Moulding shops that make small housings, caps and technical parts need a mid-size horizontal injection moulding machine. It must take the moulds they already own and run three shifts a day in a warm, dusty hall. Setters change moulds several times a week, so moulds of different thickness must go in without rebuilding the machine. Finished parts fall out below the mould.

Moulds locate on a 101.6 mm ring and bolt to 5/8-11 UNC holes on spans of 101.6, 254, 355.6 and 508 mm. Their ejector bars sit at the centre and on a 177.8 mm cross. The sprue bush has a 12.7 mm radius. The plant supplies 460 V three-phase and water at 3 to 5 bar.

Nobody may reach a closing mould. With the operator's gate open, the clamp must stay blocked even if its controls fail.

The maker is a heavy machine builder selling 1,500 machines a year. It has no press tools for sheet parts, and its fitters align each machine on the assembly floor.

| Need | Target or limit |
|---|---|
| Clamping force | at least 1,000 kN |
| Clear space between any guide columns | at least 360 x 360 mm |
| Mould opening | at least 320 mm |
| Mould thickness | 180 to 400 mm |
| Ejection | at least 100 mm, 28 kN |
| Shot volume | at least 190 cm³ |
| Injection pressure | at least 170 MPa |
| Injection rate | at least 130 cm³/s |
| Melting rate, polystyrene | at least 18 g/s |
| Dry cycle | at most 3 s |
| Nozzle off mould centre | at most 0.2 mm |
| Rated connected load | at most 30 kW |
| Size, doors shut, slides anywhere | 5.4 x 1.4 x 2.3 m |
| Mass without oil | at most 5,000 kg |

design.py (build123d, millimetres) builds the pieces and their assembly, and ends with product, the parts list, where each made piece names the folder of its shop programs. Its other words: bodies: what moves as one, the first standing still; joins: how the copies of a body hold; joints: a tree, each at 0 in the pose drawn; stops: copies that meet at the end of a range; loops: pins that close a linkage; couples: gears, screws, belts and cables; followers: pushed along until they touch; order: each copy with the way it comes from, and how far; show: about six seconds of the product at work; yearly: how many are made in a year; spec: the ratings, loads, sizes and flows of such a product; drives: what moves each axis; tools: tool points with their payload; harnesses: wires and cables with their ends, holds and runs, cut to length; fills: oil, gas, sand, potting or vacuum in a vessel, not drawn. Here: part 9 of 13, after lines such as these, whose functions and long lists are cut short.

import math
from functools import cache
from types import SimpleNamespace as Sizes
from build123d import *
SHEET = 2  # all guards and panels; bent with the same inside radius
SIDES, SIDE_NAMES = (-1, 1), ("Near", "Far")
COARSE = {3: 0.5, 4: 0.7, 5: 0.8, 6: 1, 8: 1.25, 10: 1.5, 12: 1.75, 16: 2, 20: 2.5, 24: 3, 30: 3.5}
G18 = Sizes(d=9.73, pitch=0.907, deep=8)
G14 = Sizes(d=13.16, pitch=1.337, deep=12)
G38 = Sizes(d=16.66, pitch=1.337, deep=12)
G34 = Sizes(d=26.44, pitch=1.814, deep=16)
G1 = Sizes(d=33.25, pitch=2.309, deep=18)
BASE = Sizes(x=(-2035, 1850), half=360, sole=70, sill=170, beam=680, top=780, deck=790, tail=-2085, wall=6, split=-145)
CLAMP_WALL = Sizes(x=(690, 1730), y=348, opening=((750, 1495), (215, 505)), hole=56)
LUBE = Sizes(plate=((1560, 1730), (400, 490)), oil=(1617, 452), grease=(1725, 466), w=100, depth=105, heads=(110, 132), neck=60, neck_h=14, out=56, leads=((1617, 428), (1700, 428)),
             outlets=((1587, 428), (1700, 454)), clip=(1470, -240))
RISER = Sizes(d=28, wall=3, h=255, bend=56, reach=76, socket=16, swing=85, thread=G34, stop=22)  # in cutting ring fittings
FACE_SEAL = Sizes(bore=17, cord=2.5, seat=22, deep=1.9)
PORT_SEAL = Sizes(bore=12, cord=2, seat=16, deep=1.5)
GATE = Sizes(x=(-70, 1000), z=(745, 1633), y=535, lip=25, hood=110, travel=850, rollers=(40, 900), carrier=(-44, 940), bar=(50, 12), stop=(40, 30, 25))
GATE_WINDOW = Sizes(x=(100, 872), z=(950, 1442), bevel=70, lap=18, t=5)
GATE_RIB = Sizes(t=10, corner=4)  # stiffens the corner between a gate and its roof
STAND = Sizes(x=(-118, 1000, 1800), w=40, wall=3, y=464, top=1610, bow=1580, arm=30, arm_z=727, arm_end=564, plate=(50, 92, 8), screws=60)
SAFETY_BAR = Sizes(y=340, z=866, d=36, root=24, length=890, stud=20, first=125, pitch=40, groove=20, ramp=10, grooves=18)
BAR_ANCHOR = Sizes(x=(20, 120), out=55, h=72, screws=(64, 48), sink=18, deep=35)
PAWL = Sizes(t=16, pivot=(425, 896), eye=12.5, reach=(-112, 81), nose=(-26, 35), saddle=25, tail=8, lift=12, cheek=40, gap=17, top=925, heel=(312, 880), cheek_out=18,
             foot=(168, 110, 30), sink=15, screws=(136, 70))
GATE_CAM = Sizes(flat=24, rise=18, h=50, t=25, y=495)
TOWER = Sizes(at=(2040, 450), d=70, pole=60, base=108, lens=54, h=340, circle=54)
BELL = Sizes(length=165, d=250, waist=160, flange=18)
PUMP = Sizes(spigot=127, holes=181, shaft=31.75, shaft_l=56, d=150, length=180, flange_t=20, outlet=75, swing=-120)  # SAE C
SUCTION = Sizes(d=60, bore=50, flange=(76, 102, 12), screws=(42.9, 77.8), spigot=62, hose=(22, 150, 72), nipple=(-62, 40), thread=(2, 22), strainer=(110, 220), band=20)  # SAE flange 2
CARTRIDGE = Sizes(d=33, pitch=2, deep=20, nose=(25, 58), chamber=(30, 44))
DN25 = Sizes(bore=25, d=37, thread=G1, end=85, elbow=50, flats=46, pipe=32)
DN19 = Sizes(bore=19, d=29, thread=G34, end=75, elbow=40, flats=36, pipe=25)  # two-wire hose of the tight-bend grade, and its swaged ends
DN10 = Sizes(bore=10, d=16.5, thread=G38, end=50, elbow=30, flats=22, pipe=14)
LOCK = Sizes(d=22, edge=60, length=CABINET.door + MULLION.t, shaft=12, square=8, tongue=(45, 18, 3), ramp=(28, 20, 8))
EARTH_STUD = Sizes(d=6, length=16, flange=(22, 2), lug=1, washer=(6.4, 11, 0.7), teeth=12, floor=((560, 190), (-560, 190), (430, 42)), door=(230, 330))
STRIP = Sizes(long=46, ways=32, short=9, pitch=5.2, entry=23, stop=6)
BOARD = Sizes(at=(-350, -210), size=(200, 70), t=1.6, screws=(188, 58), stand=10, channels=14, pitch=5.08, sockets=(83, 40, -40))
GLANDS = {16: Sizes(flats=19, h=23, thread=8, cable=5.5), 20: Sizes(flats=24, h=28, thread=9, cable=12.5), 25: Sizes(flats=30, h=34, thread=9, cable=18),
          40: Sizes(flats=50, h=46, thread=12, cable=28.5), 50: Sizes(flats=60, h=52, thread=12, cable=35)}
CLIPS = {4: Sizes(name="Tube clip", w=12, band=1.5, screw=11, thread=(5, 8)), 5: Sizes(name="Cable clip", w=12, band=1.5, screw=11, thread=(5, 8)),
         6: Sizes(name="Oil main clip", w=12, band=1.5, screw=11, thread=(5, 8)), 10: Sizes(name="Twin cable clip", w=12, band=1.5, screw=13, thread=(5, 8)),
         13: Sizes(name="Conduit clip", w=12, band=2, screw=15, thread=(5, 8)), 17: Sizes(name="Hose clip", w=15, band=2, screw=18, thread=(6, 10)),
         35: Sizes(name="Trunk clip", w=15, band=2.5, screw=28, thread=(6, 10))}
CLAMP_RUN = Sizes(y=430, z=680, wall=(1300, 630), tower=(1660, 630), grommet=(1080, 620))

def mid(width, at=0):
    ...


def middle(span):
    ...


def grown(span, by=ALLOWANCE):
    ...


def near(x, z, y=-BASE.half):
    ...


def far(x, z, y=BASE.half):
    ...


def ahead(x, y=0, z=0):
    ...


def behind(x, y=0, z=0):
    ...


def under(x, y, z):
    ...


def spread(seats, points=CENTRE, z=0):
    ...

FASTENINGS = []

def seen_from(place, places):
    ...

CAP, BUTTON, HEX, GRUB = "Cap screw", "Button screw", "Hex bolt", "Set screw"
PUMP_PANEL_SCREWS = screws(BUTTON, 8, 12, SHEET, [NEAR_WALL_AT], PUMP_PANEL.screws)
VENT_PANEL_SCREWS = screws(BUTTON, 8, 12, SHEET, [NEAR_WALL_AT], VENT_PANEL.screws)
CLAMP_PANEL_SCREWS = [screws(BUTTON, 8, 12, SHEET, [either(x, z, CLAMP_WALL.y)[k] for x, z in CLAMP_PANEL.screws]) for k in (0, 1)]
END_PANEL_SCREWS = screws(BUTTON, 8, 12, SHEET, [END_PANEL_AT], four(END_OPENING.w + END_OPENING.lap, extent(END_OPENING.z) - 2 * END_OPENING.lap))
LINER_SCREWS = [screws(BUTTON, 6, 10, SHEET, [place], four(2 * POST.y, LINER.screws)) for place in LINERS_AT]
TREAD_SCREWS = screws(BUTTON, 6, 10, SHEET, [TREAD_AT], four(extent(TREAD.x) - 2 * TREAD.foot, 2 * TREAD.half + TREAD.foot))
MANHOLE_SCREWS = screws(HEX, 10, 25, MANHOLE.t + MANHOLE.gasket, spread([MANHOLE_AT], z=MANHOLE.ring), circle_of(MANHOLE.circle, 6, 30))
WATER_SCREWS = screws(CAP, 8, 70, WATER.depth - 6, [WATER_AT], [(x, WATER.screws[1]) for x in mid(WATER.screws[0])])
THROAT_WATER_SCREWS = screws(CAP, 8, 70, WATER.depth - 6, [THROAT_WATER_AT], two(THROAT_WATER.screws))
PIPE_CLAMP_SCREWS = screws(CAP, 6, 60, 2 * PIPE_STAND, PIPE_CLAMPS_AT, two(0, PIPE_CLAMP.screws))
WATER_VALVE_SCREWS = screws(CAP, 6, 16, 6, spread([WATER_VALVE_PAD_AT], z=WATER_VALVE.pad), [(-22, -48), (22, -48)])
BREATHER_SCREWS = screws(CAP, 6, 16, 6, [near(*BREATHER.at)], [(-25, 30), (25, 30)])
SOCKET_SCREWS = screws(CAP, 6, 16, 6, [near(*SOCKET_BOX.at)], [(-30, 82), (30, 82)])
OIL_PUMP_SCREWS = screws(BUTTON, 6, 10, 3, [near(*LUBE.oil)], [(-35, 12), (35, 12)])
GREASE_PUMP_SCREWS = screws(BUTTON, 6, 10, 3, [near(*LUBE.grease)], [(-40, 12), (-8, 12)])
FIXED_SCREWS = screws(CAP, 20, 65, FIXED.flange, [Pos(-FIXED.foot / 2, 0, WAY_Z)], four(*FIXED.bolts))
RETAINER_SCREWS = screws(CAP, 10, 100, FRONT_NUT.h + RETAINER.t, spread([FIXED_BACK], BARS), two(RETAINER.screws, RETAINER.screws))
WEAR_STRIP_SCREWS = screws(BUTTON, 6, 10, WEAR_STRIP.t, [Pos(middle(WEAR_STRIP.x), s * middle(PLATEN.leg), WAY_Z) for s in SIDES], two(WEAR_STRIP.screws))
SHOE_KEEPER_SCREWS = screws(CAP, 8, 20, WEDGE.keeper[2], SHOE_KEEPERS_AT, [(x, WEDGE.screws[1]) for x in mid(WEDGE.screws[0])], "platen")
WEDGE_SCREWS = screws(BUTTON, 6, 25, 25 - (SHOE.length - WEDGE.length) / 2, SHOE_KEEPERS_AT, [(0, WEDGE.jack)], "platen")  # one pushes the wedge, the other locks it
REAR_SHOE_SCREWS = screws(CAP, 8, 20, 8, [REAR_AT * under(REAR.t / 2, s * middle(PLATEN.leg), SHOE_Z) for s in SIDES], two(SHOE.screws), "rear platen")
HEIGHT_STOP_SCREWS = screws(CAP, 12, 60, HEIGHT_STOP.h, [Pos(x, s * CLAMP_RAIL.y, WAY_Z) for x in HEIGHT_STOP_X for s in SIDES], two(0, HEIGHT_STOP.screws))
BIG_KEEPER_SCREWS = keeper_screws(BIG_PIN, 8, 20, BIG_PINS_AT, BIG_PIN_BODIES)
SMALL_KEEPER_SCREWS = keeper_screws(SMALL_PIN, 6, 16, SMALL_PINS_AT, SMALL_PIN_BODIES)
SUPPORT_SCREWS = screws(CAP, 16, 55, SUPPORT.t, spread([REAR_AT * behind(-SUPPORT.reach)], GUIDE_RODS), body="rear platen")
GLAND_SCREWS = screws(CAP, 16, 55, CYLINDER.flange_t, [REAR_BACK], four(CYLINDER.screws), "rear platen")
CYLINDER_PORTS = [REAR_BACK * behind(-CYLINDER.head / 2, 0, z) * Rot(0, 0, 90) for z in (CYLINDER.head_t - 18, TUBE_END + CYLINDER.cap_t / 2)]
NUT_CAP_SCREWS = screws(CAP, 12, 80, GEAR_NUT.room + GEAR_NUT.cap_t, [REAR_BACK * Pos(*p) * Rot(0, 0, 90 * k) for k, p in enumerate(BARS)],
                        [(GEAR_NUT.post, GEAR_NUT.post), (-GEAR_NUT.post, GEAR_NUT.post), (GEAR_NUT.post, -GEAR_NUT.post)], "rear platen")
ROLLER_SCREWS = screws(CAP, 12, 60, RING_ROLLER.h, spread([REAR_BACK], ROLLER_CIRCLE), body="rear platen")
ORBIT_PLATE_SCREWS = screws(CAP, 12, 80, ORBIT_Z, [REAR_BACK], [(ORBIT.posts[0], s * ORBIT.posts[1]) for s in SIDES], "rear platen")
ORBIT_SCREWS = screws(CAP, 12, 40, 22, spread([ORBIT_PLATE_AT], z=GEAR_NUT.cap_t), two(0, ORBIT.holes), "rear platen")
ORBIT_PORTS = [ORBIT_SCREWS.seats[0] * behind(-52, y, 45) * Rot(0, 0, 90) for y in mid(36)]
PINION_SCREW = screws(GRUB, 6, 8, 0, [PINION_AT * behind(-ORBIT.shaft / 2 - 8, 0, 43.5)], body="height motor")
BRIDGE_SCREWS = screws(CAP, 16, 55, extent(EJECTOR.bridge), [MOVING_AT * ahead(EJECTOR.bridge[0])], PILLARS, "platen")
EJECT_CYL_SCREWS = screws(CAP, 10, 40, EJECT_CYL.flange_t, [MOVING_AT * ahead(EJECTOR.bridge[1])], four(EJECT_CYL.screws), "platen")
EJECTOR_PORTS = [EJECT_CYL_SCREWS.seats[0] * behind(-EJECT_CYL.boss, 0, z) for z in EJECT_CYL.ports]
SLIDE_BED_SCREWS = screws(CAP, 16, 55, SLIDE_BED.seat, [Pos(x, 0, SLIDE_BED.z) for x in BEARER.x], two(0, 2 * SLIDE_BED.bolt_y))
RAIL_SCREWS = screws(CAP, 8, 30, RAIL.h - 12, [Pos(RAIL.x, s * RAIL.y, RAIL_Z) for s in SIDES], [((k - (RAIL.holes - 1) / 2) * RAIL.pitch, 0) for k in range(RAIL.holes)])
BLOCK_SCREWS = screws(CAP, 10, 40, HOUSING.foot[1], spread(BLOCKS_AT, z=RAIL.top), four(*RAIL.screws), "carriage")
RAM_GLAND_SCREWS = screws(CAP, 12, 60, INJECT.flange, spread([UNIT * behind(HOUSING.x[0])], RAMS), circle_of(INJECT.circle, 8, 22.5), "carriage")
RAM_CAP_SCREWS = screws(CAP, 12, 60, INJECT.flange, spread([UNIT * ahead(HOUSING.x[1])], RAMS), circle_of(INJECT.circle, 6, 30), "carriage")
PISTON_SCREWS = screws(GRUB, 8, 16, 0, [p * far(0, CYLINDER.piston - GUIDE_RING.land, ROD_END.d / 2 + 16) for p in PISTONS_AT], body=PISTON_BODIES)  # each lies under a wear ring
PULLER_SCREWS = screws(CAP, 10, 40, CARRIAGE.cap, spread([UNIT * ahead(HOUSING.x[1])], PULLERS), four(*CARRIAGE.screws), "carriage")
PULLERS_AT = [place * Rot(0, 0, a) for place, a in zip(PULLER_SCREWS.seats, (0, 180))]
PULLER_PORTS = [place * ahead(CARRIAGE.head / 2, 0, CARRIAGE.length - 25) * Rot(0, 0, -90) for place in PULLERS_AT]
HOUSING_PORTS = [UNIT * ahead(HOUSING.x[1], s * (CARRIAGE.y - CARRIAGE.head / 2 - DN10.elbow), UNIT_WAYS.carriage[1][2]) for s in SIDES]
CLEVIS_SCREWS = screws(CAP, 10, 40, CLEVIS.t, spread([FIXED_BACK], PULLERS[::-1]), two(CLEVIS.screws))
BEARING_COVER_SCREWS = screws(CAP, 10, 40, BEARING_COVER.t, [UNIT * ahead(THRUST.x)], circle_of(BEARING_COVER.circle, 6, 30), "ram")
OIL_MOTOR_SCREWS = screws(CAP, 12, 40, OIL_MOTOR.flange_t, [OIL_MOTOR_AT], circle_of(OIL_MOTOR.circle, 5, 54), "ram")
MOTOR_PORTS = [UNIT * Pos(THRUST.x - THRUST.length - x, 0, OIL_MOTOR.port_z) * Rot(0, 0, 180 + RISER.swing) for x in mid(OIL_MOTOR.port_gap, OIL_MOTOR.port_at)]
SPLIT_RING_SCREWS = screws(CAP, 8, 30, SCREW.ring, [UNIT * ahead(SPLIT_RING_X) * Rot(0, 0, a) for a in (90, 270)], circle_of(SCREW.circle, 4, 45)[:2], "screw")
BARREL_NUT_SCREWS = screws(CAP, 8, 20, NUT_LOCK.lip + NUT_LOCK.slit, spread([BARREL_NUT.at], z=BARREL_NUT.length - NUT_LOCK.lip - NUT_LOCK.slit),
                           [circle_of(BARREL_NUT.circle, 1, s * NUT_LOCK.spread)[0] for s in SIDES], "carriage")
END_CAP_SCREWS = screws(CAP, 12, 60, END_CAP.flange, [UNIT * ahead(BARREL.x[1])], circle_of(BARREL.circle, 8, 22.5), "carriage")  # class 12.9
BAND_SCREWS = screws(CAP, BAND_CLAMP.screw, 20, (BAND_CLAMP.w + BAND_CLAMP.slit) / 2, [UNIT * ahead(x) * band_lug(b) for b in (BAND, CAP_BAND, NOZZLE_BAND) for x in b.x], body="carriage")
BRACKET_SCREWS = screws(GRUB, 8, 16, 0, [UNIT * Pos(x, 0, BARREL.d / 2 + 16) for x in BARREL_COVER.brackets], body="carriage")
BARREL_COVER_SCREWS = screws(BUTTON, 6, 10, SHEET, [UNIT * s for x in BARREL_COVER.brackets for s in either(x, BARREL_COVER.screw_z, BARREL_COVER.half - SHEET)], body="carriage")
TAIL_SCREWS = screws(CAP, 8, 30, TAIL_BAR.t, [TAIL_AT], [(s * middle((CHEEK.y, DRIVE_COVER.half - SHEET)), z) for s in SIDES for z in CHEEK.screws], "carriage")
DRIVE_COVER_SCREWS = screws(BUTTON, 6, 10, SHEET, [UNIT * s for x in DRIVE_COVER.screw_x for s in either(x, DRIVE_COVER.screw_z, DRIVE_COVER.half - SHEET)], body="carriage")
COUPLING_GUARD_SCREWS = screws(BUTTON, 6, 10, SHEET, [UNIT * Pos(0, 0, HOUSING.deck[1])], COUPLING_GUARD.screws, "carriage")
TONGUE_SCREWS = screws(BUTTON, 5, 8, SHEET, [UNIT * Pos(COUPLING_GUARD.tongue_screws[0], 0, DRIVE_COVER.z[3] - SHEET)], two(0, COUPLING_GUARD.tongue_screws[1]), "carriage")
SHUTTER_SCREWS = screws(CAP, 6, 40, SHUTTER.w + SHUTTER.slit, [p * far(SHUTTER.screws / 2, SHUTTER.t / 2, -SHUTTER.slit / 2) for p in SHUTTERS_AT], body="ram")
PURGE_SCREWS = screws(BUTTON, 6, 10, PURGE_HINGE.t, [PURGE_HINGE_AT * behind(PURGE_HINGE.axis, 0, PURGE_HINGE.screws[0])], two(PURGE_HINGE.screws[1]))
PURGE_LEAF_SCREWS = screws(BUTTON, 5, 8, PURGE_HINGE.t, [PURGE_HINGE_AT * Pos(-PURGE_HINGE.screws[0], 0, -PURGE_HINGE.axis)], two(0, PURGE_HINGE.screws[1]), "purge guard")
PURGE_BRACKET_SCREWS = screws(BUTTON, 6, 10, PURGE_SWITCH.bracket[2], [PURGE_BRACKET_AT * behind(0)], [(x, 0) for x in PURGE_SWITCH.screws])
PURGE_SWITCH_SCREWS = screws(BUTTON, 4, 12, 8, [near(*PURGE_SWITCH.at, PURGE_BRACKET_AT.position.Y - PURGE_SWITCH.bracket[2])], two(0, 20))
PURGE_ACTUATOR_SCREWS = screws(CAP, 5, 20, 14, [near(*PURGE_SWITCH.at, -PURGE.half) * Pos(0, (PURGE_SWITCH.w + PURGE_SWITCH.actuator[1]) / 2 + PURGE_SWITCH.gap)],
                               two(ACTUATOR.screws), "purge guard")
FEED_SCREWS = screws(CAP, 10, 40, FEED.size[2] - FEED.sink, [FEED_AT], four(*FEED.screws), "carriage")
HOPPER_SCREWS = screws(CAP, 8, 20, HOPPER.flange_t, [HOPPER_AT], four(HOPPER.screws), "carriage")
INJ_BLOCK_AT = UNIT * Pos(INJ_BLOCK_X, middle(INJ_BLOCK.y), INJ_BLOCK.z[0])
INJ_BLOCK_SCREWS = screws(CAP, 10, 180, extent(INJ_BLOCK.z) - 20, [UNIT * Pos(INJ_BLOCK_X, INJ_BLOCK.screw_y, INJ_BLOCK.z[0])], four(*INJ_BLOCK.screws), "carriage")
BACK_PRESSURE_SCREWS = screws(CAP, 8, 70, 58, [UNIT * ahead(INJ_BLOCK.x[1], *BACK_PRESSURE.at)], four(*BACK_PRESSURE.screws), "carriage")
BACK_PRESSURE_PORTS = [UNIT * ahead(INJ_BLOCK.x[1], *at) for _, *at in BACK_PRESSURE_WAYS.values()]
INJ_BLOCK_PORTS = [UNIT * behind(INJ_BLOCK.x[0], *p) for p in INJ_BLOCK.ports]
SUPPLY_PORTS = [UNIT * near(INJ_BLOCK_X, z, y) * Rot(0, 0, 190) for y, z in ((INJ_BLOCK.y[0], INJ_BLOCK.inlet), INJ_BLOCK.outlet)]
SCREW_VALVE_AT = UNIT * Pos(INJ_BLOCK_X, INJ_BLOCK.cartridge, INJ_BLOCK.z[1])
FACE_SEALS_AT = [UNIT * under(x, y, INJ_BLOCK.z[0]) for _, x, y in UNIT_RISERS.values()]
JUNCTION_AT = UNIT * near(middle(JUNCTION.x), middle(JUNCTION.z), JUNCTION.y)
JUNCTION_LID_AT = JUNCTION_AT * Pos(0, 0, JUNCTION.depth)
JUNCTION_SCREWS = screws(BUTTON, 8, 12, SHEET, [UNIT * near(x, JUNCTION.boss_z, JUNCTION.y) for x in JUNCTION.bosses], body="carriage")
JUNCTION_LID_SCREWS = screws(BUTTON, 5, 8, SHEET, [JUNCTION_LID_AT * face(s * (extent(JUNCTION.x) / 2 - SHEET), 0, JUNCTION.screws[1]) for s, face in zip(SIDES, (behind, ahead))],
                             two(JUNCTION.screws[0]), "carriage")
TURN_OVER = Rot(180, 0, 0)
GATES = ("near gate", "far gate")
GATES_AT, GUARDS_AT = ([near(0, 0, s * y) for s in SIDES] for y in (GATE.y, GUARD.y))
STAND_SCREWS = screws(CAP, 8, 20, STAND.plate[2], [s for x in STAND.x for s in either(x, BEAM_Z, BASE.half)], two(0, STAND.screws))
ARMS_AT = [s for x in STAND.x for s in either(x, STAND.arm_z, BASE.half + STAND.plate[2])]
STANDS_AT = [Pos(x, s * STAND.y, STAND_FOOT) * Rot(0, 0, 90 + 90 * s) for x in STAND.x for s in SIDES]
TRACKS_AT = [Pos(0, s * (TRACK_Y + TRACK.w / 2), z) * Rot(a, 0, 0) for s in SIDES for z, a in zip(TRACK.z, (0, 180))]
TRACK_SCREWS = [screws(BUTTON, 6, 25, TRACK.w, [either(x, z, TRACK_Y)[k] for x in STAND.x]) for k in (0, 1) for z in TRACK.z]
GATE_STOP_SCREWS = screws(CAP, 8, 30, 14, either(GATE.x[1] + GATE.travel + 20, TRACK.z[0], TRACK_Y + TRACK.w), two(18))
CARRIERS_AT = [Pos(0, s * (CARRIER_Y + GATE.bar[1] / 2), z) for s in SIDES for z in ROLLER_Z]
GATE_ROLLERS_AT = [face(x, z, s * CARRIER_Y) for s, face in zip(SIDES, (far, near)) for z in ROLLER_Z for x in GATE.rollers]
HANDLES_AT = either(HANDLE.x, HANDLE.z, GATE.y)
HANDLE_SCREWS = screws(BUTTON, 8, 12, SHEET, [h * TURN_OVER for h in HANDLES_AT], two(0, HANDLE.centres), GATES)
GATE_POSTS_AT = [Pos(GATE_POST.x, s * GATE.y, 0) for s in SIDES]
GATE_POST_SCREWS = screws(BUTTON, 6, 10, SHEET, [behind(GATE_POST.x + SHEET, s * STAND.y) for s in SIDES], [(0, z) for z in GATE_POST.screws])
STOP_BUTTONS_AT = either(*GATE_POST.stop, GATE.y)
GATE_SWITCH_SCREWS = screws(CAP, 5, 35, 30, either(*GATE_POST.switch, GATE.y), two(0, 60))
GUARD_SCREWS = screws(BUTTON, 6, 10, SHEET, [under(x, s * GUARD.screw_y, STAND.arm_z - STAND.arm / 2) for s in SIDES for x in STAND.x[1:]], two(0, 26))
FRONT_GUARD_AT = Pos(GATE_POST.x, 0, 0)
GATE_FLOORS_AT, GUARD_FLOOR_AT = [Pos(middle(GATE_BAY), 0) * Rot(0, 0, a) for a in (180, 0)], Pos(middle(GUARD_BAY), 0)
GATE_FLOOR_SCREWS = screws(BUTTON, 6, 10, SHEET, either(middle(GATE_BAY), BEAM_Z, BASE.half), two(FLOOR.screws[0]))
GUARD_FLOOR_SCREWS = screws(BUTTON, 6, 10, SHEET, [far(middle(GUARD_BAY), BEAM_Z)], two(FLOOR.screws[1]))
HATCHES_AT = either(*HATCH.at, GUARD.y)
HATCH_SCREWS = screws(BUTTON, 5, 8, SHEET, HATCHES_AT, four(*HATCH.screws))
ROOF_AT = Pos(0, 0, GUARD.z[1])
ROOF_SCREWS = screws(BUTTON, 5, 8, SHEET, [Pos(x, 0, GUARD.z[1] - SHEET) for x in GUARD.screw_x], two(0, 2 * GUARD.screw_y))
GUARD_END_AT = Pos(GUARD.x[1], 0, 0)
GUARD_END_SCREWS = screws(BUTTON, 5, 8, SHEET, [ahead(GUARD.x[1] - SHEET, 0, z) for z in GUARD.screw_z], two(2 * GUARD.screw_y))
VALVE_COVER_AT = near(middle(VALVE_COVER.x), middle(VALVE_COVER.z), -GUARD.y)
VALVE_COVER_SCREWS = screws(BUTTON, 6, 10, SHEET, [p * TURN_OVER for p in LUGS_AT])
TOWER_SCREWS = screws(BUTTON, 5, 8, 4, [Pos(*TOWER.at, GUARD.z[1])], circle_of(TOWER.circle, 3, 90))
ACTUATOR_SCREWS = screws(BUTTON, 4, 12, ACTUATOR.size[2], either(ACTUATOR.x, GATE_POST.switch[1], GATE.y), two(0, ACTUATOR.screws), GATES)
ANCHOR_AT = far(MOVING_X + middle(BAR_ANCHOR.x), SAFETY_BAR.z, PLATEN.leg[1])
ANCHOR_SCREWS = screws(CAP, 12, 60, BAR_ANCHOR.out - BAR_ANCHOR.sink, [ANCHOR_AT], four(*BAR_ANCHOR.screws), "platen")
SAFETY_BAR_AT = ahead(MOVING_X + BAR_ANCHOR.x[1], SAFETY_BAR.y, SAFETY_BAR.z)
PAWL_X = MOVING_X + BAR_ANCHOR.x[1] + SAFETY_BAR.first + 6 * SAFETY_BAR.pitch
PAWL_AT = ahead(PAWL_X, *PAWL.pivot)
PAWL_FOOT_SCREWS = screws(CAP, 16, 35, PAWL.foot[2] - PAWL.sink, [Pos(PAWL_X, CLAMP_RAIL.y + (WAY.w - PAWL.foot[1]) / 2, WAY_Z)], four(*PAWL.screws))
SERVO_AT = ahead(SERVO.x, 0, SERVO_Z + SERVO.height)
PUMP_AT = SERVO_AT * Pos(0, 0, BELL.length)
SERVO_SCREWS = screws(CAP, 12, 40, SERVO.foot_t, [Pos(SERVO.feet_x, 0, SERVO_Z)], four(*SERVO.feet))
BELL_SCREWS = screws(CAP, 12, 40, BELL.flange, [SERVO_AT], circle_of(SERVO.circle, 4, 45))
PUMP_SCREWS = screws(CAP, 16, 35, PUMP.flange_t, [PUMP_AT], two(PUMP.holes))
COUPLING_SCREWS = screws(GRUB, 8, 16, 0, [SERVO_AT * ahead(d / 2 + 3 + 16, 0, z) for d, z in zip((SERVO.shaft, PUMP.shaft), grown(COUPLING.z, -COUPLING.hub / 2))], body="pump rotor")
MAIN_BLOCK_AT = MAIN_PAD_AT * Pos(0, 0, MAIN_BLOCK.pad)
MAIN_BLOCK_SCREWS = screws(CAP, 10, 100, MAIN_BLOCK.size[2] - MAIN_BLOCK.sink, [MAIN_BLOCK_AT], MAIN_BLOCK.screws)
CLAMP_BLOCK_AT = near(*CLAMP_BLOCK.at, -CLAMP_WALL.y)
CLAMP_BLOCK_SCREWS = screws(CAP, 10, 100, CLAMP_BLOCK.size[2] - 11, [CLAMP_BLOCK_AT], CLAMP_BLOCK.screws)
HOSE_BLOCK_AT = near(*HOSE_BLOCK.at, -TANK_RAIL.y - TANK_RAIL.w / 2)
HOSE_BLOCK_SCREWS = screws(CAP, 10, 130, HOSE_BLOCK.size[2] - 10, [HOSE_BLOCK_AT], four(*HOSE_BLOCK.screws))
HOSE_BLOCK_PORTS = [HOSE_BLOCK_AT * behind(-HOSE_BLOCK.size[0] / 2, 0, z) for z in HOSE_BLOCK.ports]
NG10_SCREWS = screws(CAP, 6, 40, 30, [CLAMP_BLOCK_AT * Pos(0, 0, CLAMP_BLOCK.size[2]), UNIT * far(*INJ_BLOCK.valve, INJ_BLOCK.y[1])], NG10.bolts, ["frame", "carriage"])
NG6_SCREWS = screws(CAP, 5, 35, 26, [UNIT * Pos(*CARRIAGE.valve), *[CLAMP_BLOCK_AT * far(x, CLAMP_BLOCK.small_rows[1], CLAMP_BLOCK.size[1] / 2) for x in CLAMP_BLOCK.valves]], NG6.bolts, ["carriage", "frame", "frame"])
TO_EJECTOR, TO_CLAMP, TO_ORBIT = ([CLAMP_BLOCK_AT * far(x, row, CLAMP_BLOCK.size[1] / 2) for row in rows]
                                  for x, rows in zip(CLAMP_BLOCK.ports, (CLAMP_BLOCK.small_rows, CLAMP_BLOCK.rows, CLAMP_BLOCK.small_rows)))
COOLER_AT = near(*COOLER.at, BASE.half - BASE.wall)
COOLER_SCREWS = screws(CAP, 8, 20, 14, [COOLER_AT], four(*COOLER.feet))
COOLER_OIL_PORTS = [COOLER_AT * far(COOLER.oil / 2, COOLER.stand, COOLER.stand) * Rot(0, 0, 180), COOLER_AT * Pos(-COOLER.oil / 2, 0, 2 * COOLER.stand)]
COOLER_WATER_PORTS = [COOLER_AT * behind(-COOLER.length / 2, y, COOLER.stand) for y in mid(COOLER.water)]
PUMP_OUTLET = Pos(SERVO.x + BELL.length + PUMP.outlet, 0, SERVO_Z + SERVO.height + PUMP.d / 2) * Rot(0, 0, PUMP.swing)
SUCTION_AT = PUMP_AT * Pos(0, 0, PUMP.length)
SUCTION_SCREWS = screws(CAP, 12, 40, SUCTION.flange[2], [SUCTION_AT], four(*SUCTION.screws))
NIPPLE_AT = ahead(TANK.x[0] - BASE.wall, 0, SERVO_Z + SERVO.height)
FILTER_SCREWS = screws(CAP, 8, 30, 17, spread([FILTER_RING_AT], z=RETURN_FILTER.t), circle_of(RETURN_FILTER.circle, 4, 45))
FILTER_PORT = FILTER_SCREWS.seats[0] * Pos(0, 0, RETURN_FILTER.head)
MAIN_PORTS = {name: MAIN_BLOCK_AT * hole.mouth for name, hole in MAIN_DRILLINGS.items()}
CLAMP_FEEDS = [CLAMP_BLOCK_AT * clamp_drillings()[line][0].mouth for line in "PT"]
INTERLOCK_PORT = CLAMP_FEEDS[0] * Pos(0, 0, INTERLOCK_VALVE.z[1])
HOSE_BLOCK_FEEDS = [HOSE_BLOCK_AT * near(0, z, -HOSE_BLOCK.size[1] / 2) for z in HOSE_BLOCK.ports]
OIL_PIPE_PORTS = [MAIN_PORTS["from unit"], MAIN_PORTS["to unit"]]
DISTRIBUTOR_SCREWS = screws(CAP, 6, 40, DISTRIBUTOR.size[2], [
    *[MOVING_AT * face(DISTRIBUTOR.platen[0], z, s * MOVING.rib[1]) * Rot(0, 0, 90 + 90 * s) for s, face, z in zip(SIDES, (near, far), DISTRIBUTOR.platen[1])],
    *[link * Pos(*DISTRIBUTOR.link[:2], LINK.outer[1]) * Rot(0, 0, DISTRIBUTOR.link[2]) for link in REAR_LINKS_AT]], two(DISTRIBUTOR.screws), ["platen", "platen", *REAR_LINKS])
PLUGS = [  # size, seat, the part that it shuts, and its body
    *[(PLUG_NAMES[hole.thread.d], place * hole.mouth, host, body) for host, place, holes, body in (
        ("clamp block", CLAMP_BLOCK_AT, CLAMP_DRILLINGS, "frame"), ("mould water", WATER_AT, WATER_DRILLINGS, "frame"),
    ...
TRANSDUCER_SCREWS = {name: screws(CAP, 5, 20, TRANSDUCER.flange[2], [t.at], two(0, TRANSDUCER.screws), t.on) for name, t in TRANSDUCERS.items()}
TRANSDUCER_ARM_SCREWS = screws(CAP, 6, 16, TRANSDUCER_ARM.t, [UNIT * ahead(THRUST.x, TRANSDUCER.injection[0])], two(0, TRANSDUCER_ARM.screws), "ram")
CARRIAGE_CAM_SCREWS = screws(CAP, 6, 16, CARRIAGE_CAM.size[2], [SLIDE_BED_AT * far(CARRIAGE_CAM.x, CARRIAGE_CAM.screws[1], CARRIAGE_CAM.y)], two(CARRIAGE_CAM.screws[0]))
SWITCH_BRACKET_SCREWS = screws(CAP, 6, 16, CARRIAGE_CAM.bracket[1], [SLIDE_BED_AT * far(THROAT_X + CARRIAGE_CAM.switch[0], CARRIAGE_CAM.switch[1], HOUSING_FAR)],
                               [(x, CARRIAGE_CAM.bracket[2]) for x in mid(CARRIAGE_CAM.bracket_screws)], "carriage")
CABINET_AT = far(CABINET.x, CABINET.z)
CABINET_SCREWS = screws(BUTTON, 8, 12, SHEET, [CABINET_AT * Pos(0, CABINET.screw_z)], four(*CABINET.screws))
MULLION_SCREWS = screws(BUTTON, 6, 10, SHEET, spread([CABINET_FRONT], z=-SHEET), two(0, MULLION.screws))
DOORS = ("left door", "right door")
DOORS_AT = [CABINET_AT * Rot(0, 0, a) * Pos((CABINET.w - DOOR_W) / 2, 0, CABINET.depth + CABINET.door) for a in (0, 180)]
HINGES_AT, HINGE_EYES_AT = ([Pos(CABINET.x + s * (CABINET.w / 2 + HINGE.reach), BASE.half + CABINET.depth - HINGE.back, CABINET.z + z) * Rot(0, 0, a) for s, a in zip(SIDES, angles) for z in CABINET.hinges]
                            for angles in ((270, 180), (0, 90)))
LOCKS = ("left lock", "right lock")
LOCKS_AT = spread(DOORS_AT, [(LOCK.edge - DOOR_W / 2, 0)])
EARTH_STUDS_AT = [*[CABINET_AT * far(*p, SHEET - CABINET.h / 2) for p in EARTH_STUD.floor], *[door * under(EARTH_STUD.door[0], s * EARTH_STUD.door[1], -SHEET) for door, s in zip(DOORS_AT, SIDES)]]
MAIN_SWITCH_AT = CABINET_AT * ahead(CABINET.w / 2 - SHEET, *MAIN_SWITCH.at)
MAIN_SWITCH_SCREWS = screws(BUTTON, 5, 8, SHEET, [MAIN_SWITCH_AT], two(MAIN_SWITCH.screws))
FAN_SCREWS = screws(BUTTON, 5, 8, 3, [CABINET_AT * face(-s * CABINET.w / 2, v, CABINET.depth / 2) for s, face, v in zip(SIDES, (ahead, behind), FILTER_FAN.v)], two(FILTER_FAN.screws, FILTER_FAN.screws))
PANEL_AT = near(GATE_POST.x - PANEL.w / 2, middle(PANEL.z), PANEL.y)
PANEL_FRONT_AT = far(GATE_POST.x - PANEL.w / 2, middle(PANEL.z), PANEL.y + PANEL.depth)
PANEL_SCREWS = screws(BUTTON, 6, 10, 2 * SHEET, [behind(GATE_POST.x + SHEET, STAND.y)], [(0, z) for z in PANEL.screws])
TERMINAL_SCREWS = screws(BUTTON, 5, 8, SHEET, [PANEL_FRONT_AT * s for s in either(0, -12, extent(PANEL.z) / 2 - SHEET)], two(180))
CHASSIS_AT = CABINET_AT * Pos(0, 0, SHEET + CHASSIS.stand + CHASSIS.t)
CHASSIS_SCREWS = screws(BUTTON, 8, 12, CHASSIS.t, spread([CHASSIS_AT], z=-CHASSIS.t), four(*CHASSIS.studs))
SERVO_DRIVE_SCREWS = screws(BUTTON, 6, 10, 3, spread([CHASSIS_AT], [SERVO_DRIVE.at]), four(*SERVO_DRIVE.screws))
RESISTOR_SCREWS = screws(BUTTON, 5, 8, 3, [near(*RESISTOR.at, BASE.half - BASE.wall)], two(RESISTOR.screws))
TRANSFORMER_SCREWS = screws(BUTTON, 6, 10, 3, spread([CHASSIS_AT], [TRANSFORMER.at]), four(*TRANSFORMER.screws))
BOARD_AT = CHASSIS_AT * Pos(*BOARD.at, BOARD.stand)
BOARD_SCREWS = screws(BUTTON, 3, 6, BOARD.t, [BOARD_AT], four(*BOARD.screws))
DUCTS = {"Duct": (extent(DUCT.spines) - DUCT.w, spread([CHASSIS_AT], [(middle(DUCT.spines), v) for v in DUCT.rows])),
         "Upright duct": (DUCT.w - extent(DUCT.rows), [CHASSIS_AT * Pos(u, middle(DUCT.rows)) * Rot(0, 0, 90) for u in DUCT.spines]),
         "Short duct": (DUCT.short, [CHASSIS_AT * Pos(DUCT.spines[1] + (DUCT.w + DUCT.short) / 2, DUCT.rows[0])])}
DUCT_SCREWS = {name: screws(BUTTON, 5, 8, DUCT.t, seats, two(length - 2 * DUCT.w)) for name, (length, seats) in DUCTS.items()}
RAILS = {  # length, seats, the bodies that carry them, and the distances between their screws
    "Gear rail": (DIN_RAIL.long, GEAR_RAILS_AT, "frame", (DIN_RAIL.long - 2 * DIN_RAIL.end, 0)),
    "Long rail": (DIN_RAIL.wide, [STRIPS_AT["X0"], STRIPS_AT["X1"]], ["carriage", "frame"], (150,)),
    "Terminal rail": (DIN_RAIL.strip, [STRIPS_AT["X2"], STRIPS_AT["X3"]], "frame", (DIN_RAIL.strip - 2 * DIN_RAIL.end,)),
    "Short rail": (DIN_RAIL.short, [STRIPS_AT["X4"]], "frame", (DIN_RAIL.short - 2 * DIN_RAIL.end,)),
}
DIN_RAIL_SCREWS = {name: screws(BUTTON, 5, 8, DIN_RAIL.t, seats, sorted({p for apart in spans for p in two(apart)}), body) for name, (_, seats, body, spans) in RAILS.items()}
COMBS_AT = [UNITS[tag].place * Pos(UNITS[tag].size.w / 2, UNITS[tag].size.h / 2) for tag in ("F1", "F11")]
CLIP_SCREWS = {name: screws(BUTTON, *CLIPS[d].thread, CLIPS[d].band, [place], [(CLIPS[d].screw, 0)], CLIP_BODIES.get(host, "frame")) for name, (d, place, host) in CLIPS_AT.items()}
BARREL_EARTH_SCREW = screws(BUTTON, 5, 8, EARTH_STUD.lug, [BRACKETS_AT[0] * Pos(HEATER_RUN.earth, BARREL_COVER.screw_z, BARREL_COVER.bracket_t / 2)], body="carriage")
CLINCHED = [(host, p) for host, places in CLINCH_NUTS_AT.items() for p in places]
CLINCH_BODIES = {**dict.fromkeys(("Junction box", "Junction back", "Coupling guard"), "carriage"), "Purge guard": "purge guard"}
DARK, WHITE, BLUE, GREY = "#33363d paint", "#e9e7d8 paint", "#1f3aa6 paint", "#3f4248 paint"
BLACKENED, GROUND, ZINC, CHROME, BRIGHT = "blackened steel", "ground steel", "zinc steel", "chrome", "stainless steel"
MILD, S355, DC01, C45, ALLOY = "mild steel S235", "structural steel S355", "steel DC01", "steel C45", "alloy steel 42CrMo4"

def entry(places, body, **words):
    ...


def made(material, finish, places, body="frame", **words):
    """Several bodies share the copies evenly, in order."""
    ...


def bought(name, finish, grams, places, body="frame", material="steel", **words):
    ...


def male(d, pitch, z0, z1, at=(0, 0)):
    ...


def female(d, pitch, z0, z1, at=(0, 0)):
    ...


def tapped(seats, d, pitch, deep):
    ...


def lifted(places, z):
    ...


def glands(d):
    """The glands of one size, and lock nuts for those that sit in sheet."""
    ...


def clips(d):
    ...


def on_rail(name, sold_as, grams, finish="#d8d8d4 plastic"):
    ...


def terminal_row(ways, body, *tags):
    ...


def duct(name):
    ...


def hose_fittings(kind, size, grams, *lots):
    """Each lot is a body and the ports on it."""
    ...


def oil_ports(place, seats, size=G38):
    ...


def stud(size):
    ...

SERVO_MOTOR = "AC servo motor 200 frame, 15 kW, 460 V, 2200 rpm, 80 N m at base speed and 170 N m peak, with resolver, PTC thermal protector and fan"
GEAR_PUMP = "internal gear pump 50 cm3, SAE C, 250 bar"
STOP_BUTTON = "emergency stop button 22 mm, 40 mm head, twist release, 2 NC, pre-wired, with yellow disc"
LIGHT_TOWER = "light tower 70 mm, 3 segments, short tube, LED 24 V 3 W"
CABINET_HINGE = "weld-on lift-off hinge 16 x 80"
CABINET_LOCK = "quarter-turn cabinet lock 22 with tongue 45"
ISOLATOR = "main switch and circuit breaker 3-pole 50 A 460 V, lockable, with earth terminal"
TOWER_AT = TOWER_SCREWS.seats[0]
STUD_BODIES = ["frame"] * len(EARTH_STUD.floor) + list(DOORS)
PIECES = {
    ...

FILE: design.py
    "Junction back": made(DC01, WHITE, JUNCTION_AT, "carriage"),
    "Junction lid": made(DC01, WHITE, JUNCTION_LID_AT, "carriage"),
    "Junction gasket": bought("self-adhesive closed-cell NBR foam gasket 10 x 6", "black rubber", 10, JUNCTION_LID_AT * Pos(0, 0, -SHEET), "carriage", "foam"),
    # guards
    "Stand plate": made(MILD, DARK, STAND_SCREWS.seats),
    "Gate arm": made(MILD, DARK, ARMS_AT[:2]),
    "Guard arm": made(MILD, DARK, ARMS_AT[2:]),
    "Guard stand": made(MILD, DARK, STANDS_AT),
    "Guard bow": made(MILD, DARK, [Pos(x, 0, STAND.bow) for x in STAND.x[1:]]),
    "Gate track": made("aluminium 6063-T6", "black anodised aluminium", TRACKS_AT),
    "Gate stop": made(MILD, ZINC, GATE_STOP_SCREWS.seats),
    "Near gate": made(DC01, BLUE, GATES_AT[0], GATES[0]),
    "Far gate": made(DC01, BLUE, GATES_AT[1], GATES[1]),
    "Gate roof": made(DC01, BLUE, [Pos(middle(GATE.x), 0, GATE.z[1] - SHEET) * Rot(0, 0, a) for a in (180, 0)], GATES),
    "Gate rib": made(MILD, BLUE, [face(x, s * (GATE.y - SHEET), GATE.z[1] - 2 * SHEET) for s, face in zip(SIDES, (ahead, behind)) for x in grown(GATE.carrier, GATE_RIB.t / 2)], GATES),
    "Front guard": made(DC01, BLUE, FRONT_GUARD_AT),
    "Gate floor": made(DC01, DARK, GATE_FLOORS_AT),
    "Guard floor": made(DC01, DARK, GUARD_FLOOR_AT),
    "Gate pane": made("PC", "clear", [near(0, 0, s * (GATE.y - SHEET - GATE_WINDOW.t / 2)) for s in SIDES], GATES),
    "Roller carrier": made(MILD, BLUE, CARRIERS_AT, GATES),
    "Gate roller": bought("stud track roller 44 x 10, M10, ball bearing", GROUND, 150, GATE_ROLLERS_AT, GATES, threads=[male(10, COARSE[10], 1 - GATE.bar[1], 0)]),
    "Gate handle": bought("bow handle 20 x 275, M8", "black plastic", 260, HANDLES_AT, GATES, "aluminium", threads=[female(8, COARSE[8], 0, 13, p) for p in HANDLE_SCREWS.holes]),
    "Near gate post": made(DC01, BLUE, GATE_POSTS_AT[0]),
    "Far gate post": made(DC01, BLUE, GATE_POSTS_AT[1]),
    "Stop button": bought(STOP_BUTTON, "yellow plastic", 18, STOP_BUTTONS_AT, material="PA6", threads=[male(22, 1.5, -13, -0.5)]),
    "Stop button head": bought(STOP_BUTTON, "red plastic", 14, STOP_BUTTONS_AT, material="PA6"),
    "Stop button contacts": bought(STOP_BUTTON, "grey plastic", 32, STOP_BUTTONS_AT, material="PA6", threads=[female(22, 1.5, -13, -SHEET)]),
    "Gate switch": bought("coded safety gate switch 24 V, 2 NC, assured range 8", "#a9adb2 plastic", 210, GATE_SWITCH_SCREWS.seats, material="PA6"),
    "Gate actuator": bought("coded actuator for a gate switch", "#a9adb2 plastic", 26, ACTUATOR_SCREWS.seats, GATES, "PA6"),
    "Clinch nut": entry([p for _, p in CLINCHED], [CLINCH_BODIES.get(host, "frame") for host, _ in CLINCHED], bought="CLINCH M5"),
    "Safety bar": made(ALLOY, BLACKENED, SAFETY_BAR_AT, "platen", threads=[male(SAFETY_BAR.stud, COARSE[SAFETY_BAR.stud], 5 - BAR_ANCHOR.deep, -4)]),
    "Bar anchor": made(C45, BLACKENED, ANCHOR_AT, "platen", threads=tapped(seen_from(ANCHOR_AT, [SAFETY_BAR_AT]), SAFETY_BAR.stud, COARSE[SAFETY_BAR.stud], BAR_ANCHOR.deep - 4)),
    "Pawl foot": made(S355, DARK, PAWL_FOOT_SCREWS.seats),
    "Pawl cheek": made(S355, DARK, [PAWL_AT * Pos(0, 0, z) for z in mid(PAWL.gap + PAWL.cheek)]),
    "Pawl": made(ALLOY, BLACKENED, PAWL_AT * Rot(0, 0, -PAWL.lift), "pawl"),
    "Gate cam": made(MILD, BLUE, near(PAWL_X, (PAWL_AT * Rot(0, 0, -PAWL.lift) * Pos(GATE_CAM.y - PAWL.pivot[0], PAWL.tail)).position.Z + 0.1, GATE_CAM.y + GATE_CAM.t), GATES[1]),
    "Near guard": made(DC01, WHITE, GUARDS_AT[0]),
    "Far guard": made(DC01, WHITE, GUARDS_AT[1]),
    "Guard hatch": made(DC01, WHITE, HATCHES_AT),
    "Hatch pane": made("PC", "clear", HATCHES_AT),
    "Guard roof": made(DC01, WHITE, ROOF_AT),
    "Guard end": made(DC01, WHITE, GUARD_END_AT),
    "Valve cover": made(DC01, DARK, VALVE_COVER_AT),
    "Light tower": bought(LIGHT_TOWER, "#2c3340 plastic", 380, TOWER_AT, material="PC"),
    "Green tower lens": bought(LIGHT_TOWER, "#1f9a55 plastic", 70, TOWER_AT * Pos(0, 0, TOWER.base), material="PC"),
    "Amber tower lens": bought(LIGHT_TOWER, "#f09a20 plastic", 70, TOWER_AT * Pos(0, 0, TOWER.base + TOWER.lens), material="PC"),
    "Red tower lens": bought(LIGHT_TOWER, "#e01f30 plastic", 70, TOWER_AT * Pos(0, 0, TOWER.base + 2 * TOWER.lens), material="PC"),
    # hydraulic power
    "Servo motor": bought(SERVO_MOTOR, "black paint", 68000, SERVO_AT, threads=tapped(spread([Pos()], BELL_SCREWS.holes), 12, COARSE[12], 24)),
    "Servo motor shaft": bought(SERVO_MOTOR, GROUND, 1550, SERVO_AT, "pump rotor"),
    "Bell housing": bought("bell housing 250 to SAE C, 165 long", "aluminium", 5800, SERVO_AT, material="aluminium",
                           threads=tapped(spread([Pos()], PUMP_SCREWS.holes, BELL.length), 16, COARSE[16], BELL.flange)),
    "Pump coupling": bought("jaw coupling 38, keyed hubs 42 and 31.75", "aluminium", 1400, SERVO_AT, "pump rotor", threads=tapped(seen_from(SERVO_AT, COUPLING_SCREWS.places), 8, COARSE[8], 15)),
    "Gear pump": bought(GEAR_PUMP, GREY, 22000, PUMP_AT, threads=oil_ports(PUMP_AT, [PUMP_OUTLET], G1) + tapped(spread([Pos()], SUCTION_SCREWS.holes, PUMP.length), 12, COARSE[12], 30)),
    "Gear pump shaft": bought(GEAR_PUMP, GROUND, 720, PUMP_AT, "pump rotor"),
    "Suction flange": bought("SAE 2 inch flange with O-ring and hose spigot 60", ZINC, 780, SUCTION_AT),
    "Suction hose": bought("oil suction hose 60 x 72, wire helix", "black rubber", 230, SUCTION_AT, material="rubber NBR"),
    "Suction clamp": bought("bolt hose clamp 68 to 73", ZINC, 90, [SUCTION_AT * Pos(0, 0, z - s * SUCTION.band) for z, s in zip(SUCTION.hose, SIDES)]),
    "Suction strainer": bought("suction strainer M60 x 2, 125 micron, 250 L/min", BRIGHT, 900, NIPPLE_AT * Pos(0, 0, SUCTION.nipple[1]), threads=[female(SUCTION.d, SUCTION.thread[0], 4 - SUCTION.thread[1], 0)]),
    "Return filter": bought("return filter for a tank's wall, 180 L/min, 10 micron, with bypass and foot valve", "aluminium", 2900, FILTER_SCREWS.seats, material="aluminium",
                            threads=oil_ports(FILTER_SCREWS.seats[0], [FILTER_PORT], G1)),
    "Oil pipe": made(MILD, ZINC, [Pos(port.position) for port in OIL_PIPE_PORTS]),
    "Pipe fitting": bought("cutting ring fitting 28, G3/4", ZINC, 270, [port for pair in zip(OIL_PIPE_PORTS, HOSE_BLOCK_FEEDS) for port in pair] + MOTOR_PORTS, ["frame", "frame", "ram"], threads=stud(G34)),
    "Pressure sensor": bought("pressure transmitter 250 bar, G1/4, 24 V, 0 to 10 V", BRIGHT, 90, MAIN_PORTS["sensor"], threads=stud(G14)),
    **{name: bought(f"taper screw plug DIN906 {thread}", ZINC, grams, [p[1] for p in PLUGS if p[0] == name], [p[3] for p in PLUGS if p[0] == name], threads=stud(size))
       for name, thread, size, grams in (("Small plug", "R1/8", G18, 4), ("Plug", "R3/8", G38, 15))},
    "Face seal": entry(lifted(FACE_SEALS_AT, -FACE_SEAL.deep / 2) + lifted(PULLERS_AT, FACE_SEAL.deep / 2), "carriage", bought="ORING 17x2.5"),
    "Main manifold": made(C45, GREY, MAIN_BLOCK_AT),
    "Clamp manifold": made(C45, GREY, CLAMP_BLOCK_AT),
    "Injection manifold": made(C45, WHITE, INJ_BLOCK_AT, "carriage"),
    "Hose block": made(C45, DARK, HOSE_BLOCK_AT),
    "Large valve": bought("directional valve NG10, 4/3 centred, 24 V dc, 120 L/min", GREY, 5600, NG10_SCREWS.seats[0]),
    # centred, it lets the suck-back side fill from the tank line while the melt pushes the screw back
    "Injection valve": bought("directional valve NG10, 4/3 centred with A to T and P and B shut, 24 V dc, 160 L/min", GREY, 5600, NG10_SCREWS.seats[1], "carriage"),
    "Interlock valve": bought("in-line safety shut-off valve 2/2 G3/4, normally closed, with position switch, 24 V dc 30 W, 120 L/min, 250 bar", GREY, 3400, CLAMP_FEEDS[0],
                              threads=stud(G34) + oil_ports(CLAMP_FEEDS[0], [INTERLOCK_PORT], G34)),
    "Small valve": bought("directional valve NG6, 4/3 centred, 24 V dc, 60 L/min", GREY, 1950, NG6_SCREWS.seats, ["carriage", "frame", "frame"]),
    "Relief valve": bought("cartridge relief valve M33 x 2, 175 bar, 120 L/min", ZINC, 450, MAIN_PORTS["relief"], threads=stud(CARTRIDGE)),
    "Screw valve": bought("cartridge 2/2 valve M33 x 2, 24 V 20 W, 120 L/min", WHITE, 450, SCREW_VALVE_AT, "carriage", threads=stud(CARTRIDGE)),
    "Back pressure valve": bought("back pressure and throttle valve block, 2 to 35 bar, behind a normally closed seat valve with pilot port, 250 bar", WHITE, 5200, BACK_PRESSURE_SCREWS.seats, "carriage"),
    "Port seal": entry(lifted(BACK_PRESSURE_PORTS, PORT_SEAL.deep / 2), "carriage", bought="ORING 12x2"),
    "Large hose end": hose_fittings("end", DN25, 560, ("frame", [*[MAIN_PORTS[name] for name in ("from pump", "from clamp", "to cooler")], FILTER_PORT, CLAMP_FEEDS[1]])),
    "Large hose elbow": hose_fittings("elbow", DN25, 760, ("frame", [PUMP_OUTLET, *COOLER_OIL_PORTS])),
    "Hose end": hose_fittings("end", DN19, 330, ("frame", HOSE_BLOCK_PORTS), ("carriage", INJ_BLOCK_PORTS), ("frame", TO_CLAMP), ("rear platen", CYLINDER_PORTS[1:]),
                              ("frame", [MAIN_PORTS["to clamp"], INTERLOCK_PORT])),
    "Hose elbow": hose_fittings("elbow", DN19, 430, ("carriage", SUPPLY_PORTS), ("rear platen", CYLINDER_PORTS[:1])),
    "Hose union": bought("swaged hose end DN19 with cutting ring and nut for pipe 28", BLACKENED, 410, [p * ahead(RISER.reach - RISER.socket, 0, RISER.h) for p in MOTOR_PORTS], "ram"),
    "Small hose end": hose_fittings("end", DN10, 100, ("frame", TO_EJECTOR + TO_ORBIT), ("platen", EJECTOR_PORTS), ("carriage", HOUSING_PORTS)),
    "Small hose elbow": hose_fittings("elbow", DN10, 130, ("rear platen", ORBIT_PORTS), ("carriage", PULLER_PORTS)),
    "Oil cooler": bought("shell and tube oil cooler 120 x 560, 5 kW", GREY, 17000, COOLER_AT, threads=oil_ports(COOLER_AT, COOLER_OIL_PORTS, G1) + oil_ports(COOLER_AT, COOLER_WATER_PORTS)),
    # cabinet and operator panel
    "Cabinet": made(DC01, WHITE, CABINET_AT * TURN_OVER),
    "Left cabinet side": made(DC01, WHITE, CABINET_AT * TURN_OVER),
    "Right cabinet side": made(DC01, WHITE, CABINET_AT * TURN_OVER),
    "Cabinet door": made(DC01, WHITE, DOORS_AT, DOORS),
    "Hinge pin half": bought(f"{CABINET_HINGE}, pin half", WHITE, 85, HINGES_AT),
    "Hinge eye half": bought(f"{CABINET_HINGE}, eye half", WHITE, 65, HINGE_EYES_AT, DOORS),
    "Mullion": made(MILD, WHITE, MULLION_SCREWS.seats),
    "Door gasket": bought("self-adhesive EPDM foam gasket 18 x 19", "black rubber", 90, DOORS_AT, DOORS, "foam"),
    "Door lock": bought(CABINET_LOCK, CHROME, 45, LOCKS_AT, DOORS, threads=[male(LOCK.d, 1.5, 1 - LOCK.length, 0)]),
    "Lock nut": bought(CABINET_LOCK, ZINC, 10, [lock * under(0, 0, -SHEET) for lock in LOCKS_AT], DOORS, threads=[female(LOCK.d, 1.5, 0, 5)]),
    "Lock spindle": bought(CABINET_LOCK, CHROME, 28, LOCKS_AT, LOCKS),
    "Lock tongue": bought(CABINET_LOCK, ZINC, 20, LOCKS_AT, LOCKS),
    "Earth stud": bought("flanged earthing weld stud M6 x 16", "copper", 9, EARTH_STUDS_AT, STUD_BODIES, threads=[male(EARTH_STUD.d, COARSE[EARTH_STUD.d], EARTH_STUD.flange[1], EARTH_STUD.length)]),
    "Toothed washer": bought("toothed lock washer DIN6798 A 6.4", ZINC, 0.4, lifted(EARTH_STUDS_AT, EARTH_STUD.flange[1] + EARTH_STUD.lug), STUD_BODIES),
    "Earth nut": entry(lifted(EARTH_STUDS_AT, EARTH_STUD.flange[1] + EARTH_STUD.lug + EARTH_STUD.washer[2]), STUD_BODIES, bought="ISO4032 M6"),
    "Chassis boss": made(MILD, WHITE, spread([CABINET_AT], CHASSIS_SCREWS.holes, SHEET)),
    "Chassis plate": made("galvanised steel DX51D", ZINC, CHASSIS_AT),
    "Panel box": made(DC01, WHITE, PANEL_AT),
    "Operator terminal": bought("operator terminal with 10 inch screen and keys, 24 V 20 W", "#30343a plastic", 3800, PANEL_FRONT_AT, material="aluminium",
                                threads=tapped(seen_from(PANEL_FRONT_AT, lifted(TERMINAL_SCREWS.places, -SHEET)), 5, COARSE[5], 7)),
    # switchgear
    "Main switch": bought(ISOLATOR, "#55585e plastic", 520, MAIN_SWITCH_AT, material="PA6", threads=tapped(spread([Pos()], MAIN_SWITCH_SCREWS.holes), 5, COARSE[5], 7)),
    "Main switch knob": bought(ISOLATOR, "red plastic", 60, MAIN_SWITCH_AT, "main switch", "PA6"),
    "Filter fan": bought("cabinet filter fan 204, 230 V 19 W, 105 m3/h, IP54", "#d8d8d4 plastic", 1300, FAN_SCREWS.seats[0], material="ABS"),
    "Outlet filter": bought("cabinet outlet grille 204 with mat, IP54", "#d8d8d4 plastic", 380, FAN_SCREWS.seats[1], material="ABS"),
    "Servo drive": bought("servo pump drive for a 15 kW motor, 460 V, 45 A, 68 A for 60 s, with braking chopper and safe torque off", "black plastic", 9500, SERVO_DRIVE_SCREWS.seats),
    "Braking resistor": bought("braking resistor 27 ohm 1000 W, self-protecting, IP65, with terminal box and rear gland", "aluminium", 1900, RESISTOR_SCREWS.seats, material="aluminium"),
    "Transformer": bought("control transformer 460 V to 230 V, 800 VA", "#5a4a3a paint", 10500, TRANSFORMER_SCREWS.seats),
    **on_rail("Drive breaker", "circuit breaker 3-pole C40, 460 V", 340),
    **on_rail("Heating breaker", "circuit breaker 3-pole C25, 460 V", 340),
    **on_rail("Socket breaker", "circuit breaker 3-pole C16, 460 V, with residual current trip 30 mA", 380),
    **on_rail("Supply breaker", "circuit breaker 3-pole D6, 460 V", 340),
    **on_rail("Zone breaker", "circuit breaker 2-pole C10, 460 V", 230),
    **on_rail("Small breaker", "circuit breaker 1-pole C6", 115),
    **on_rail("Drive contactor", "contactor 3-pole 65 A, coil 24 V dc", 900, "#6c7078 plastic"),
    **on_rail("Heating contactor", "contactor 4-pole 32 A, coil 24 V dc", 420, "#6c7078 plastic"),
    **on_rail("Solid state relay", "solid state relay 600 V 20 A with heat sink, input 24 V dc", 260, "black plastic"),
    **on_rail("Temperature limiter", "safety temperature limiter, thermal cut-out at 400 C, 24 V", 160),
    **on_rail("Safety relay", "safety relay 24 V, two channels, three contacts 10 A", 193, "yellow plastic"),
    **on_rail("Power supply", "rail power supply 3 x 460 V to 24 V 20 A 480 W", 1039, "#9aa0a8 paint"),
    **on_rail("Controller", "moulding machine controller 24 V 40 W, with outputs for terminal and sensors fused at 2 A", 1800, "#55585e plastic"),
    **on_rail("Potential block", "rail distribution block, 24 bridged points 2.5 mm2", 70, "#2f6fc0 plastic"),
    **on_rail("Earth bar", "rail earth bar, 12 points 16 mm2", 130, "#5aa832 plastic"),
    "Comb bar": bought("insulated plug-in busbar 3-phase 63 A, 12 poles", "#d8d8d4 plastic", 110, COMBS_AT[0], material="copper"),
    "Zone comb bar": bought("insulated plug-in busbar 3-phase 63 A, 8 poles", "#d8d8d4 plastic", 75, COMBS_AT[1], material="copper"),
    "Long terminal row": terminal_row(STRIP.long, ["carriage", "frame"], "X0", "X1"),
    "Terminal row": terminal_row(STRIP.ways, "frame", "X2", "X3"),
    "Short terminal row": terminal_row(STRIP.short, "frame", "X4"),
    **{name: bought(f"DIN rail 35 x 7.5, {length} long", ZINC, round(0.36 * length), seats, body) for name, (length, seats, body, _) in RAILS.items()},
    **{piece: row for name in DUCTS for piece, row in duct(name).items()},
    "Valve board": made("FR4", "green plastic", BOARD_AT),
    "Board standoff": bought("brass board pillar 10 high, M3 stud and M3 socket", "brass", 2, lifted(BOARD_SCREWS.places, -BOARD.t), material="brass",
                             threads=[male(3, COARSE[3], -BOARD.stand - 6, -BOARD.stand), female(3, COARSE[3], -6, 0)]),
    # what holds the wiring
    **{piece: row for d in GLANDS for piece, row in glands(d).items()},
    "Grommet": bought("rubber grommet for a 40 mm hole, bore 28, 6 mm panel", "black rubber", 11, near(*CLAMP_RUN.grommet, -CLAMP_WALL.y), material="rubber"),
    "Lead bush": bought("push-in rubber grommet for a 16 mm hole", "black rubber", 1, [far(x, z, BASE.wall - CLAMP_WALL.y) for x, z in LUBE.leads + LUBE.outlets], material="rubber"),
    **{size.name: clips(d) for d, size in CLIPS.items()},
}
STANDARDS = {CAP: "ISO4762", BUTTON: "ISO7380", HEX: "ISO4017", GRUB: "ISO4026"}

for fastening in FASTENINGS:
    row = PIECES.setdefault(fastening.name, entry([], "frame", bought=f"{STANDARDS[fastening.kind]} M{fastening.d}x{fastening.length}"))
    row.places += fastening.places
    row.bodies += fastening.bodies


def placed(name, piece):
    return [place * piece for place in PIECES[name].places]


def every(*names):
    return [f"{name}-{k + 1}" for name in names for k in range(len(PIECES[name].places))]


def some(name, *numbers):
    return [f"{name}-{k}" for k in numbers]


def clinch_nuts(piece):
    return [copy for copy, (host, _) in zip(every("Clinch nut"), CLINCHED) if host == piece]


def place_of(copy):
    name, _, number = copy.rpartition("-")
    return PIECES[name].places[int(number) - 1]


# ---------------------------------------------------------------- joins
def joined(how, copies, hosts):
    """Shares the copies evenly among the hosts, in order. A name without a number stands for all its copies."""
    copies, hosts = ([c for n in ([names] if isinstance(names, str) else names) for c in (every(n) if n in PIECES else [n])] for names in (copies, hosts))
    return [[copy, hosts[k * len(hosts) // len(copies)], how] for k, copy in enumerate(copies)]


SILLS = every("Sill")
SIDE_WALLS, CLAMP_WALLS, GATE_SHEETS = (["Near " + n, "Far " + n] for n in ("wall", "clamp wall", "gate"))
TANK_RAILS, WAYS = every("Tank rail"), every("Way")
BULKHEADS = ["Tank front wall", "Tank rear wall", "End wall"]
CABINET_SIDES = ["Left cabinet side", "Right cabinet side"]
ARMS, STANDS = every("Gate arm", "Guard arm"), every("Guard stand")
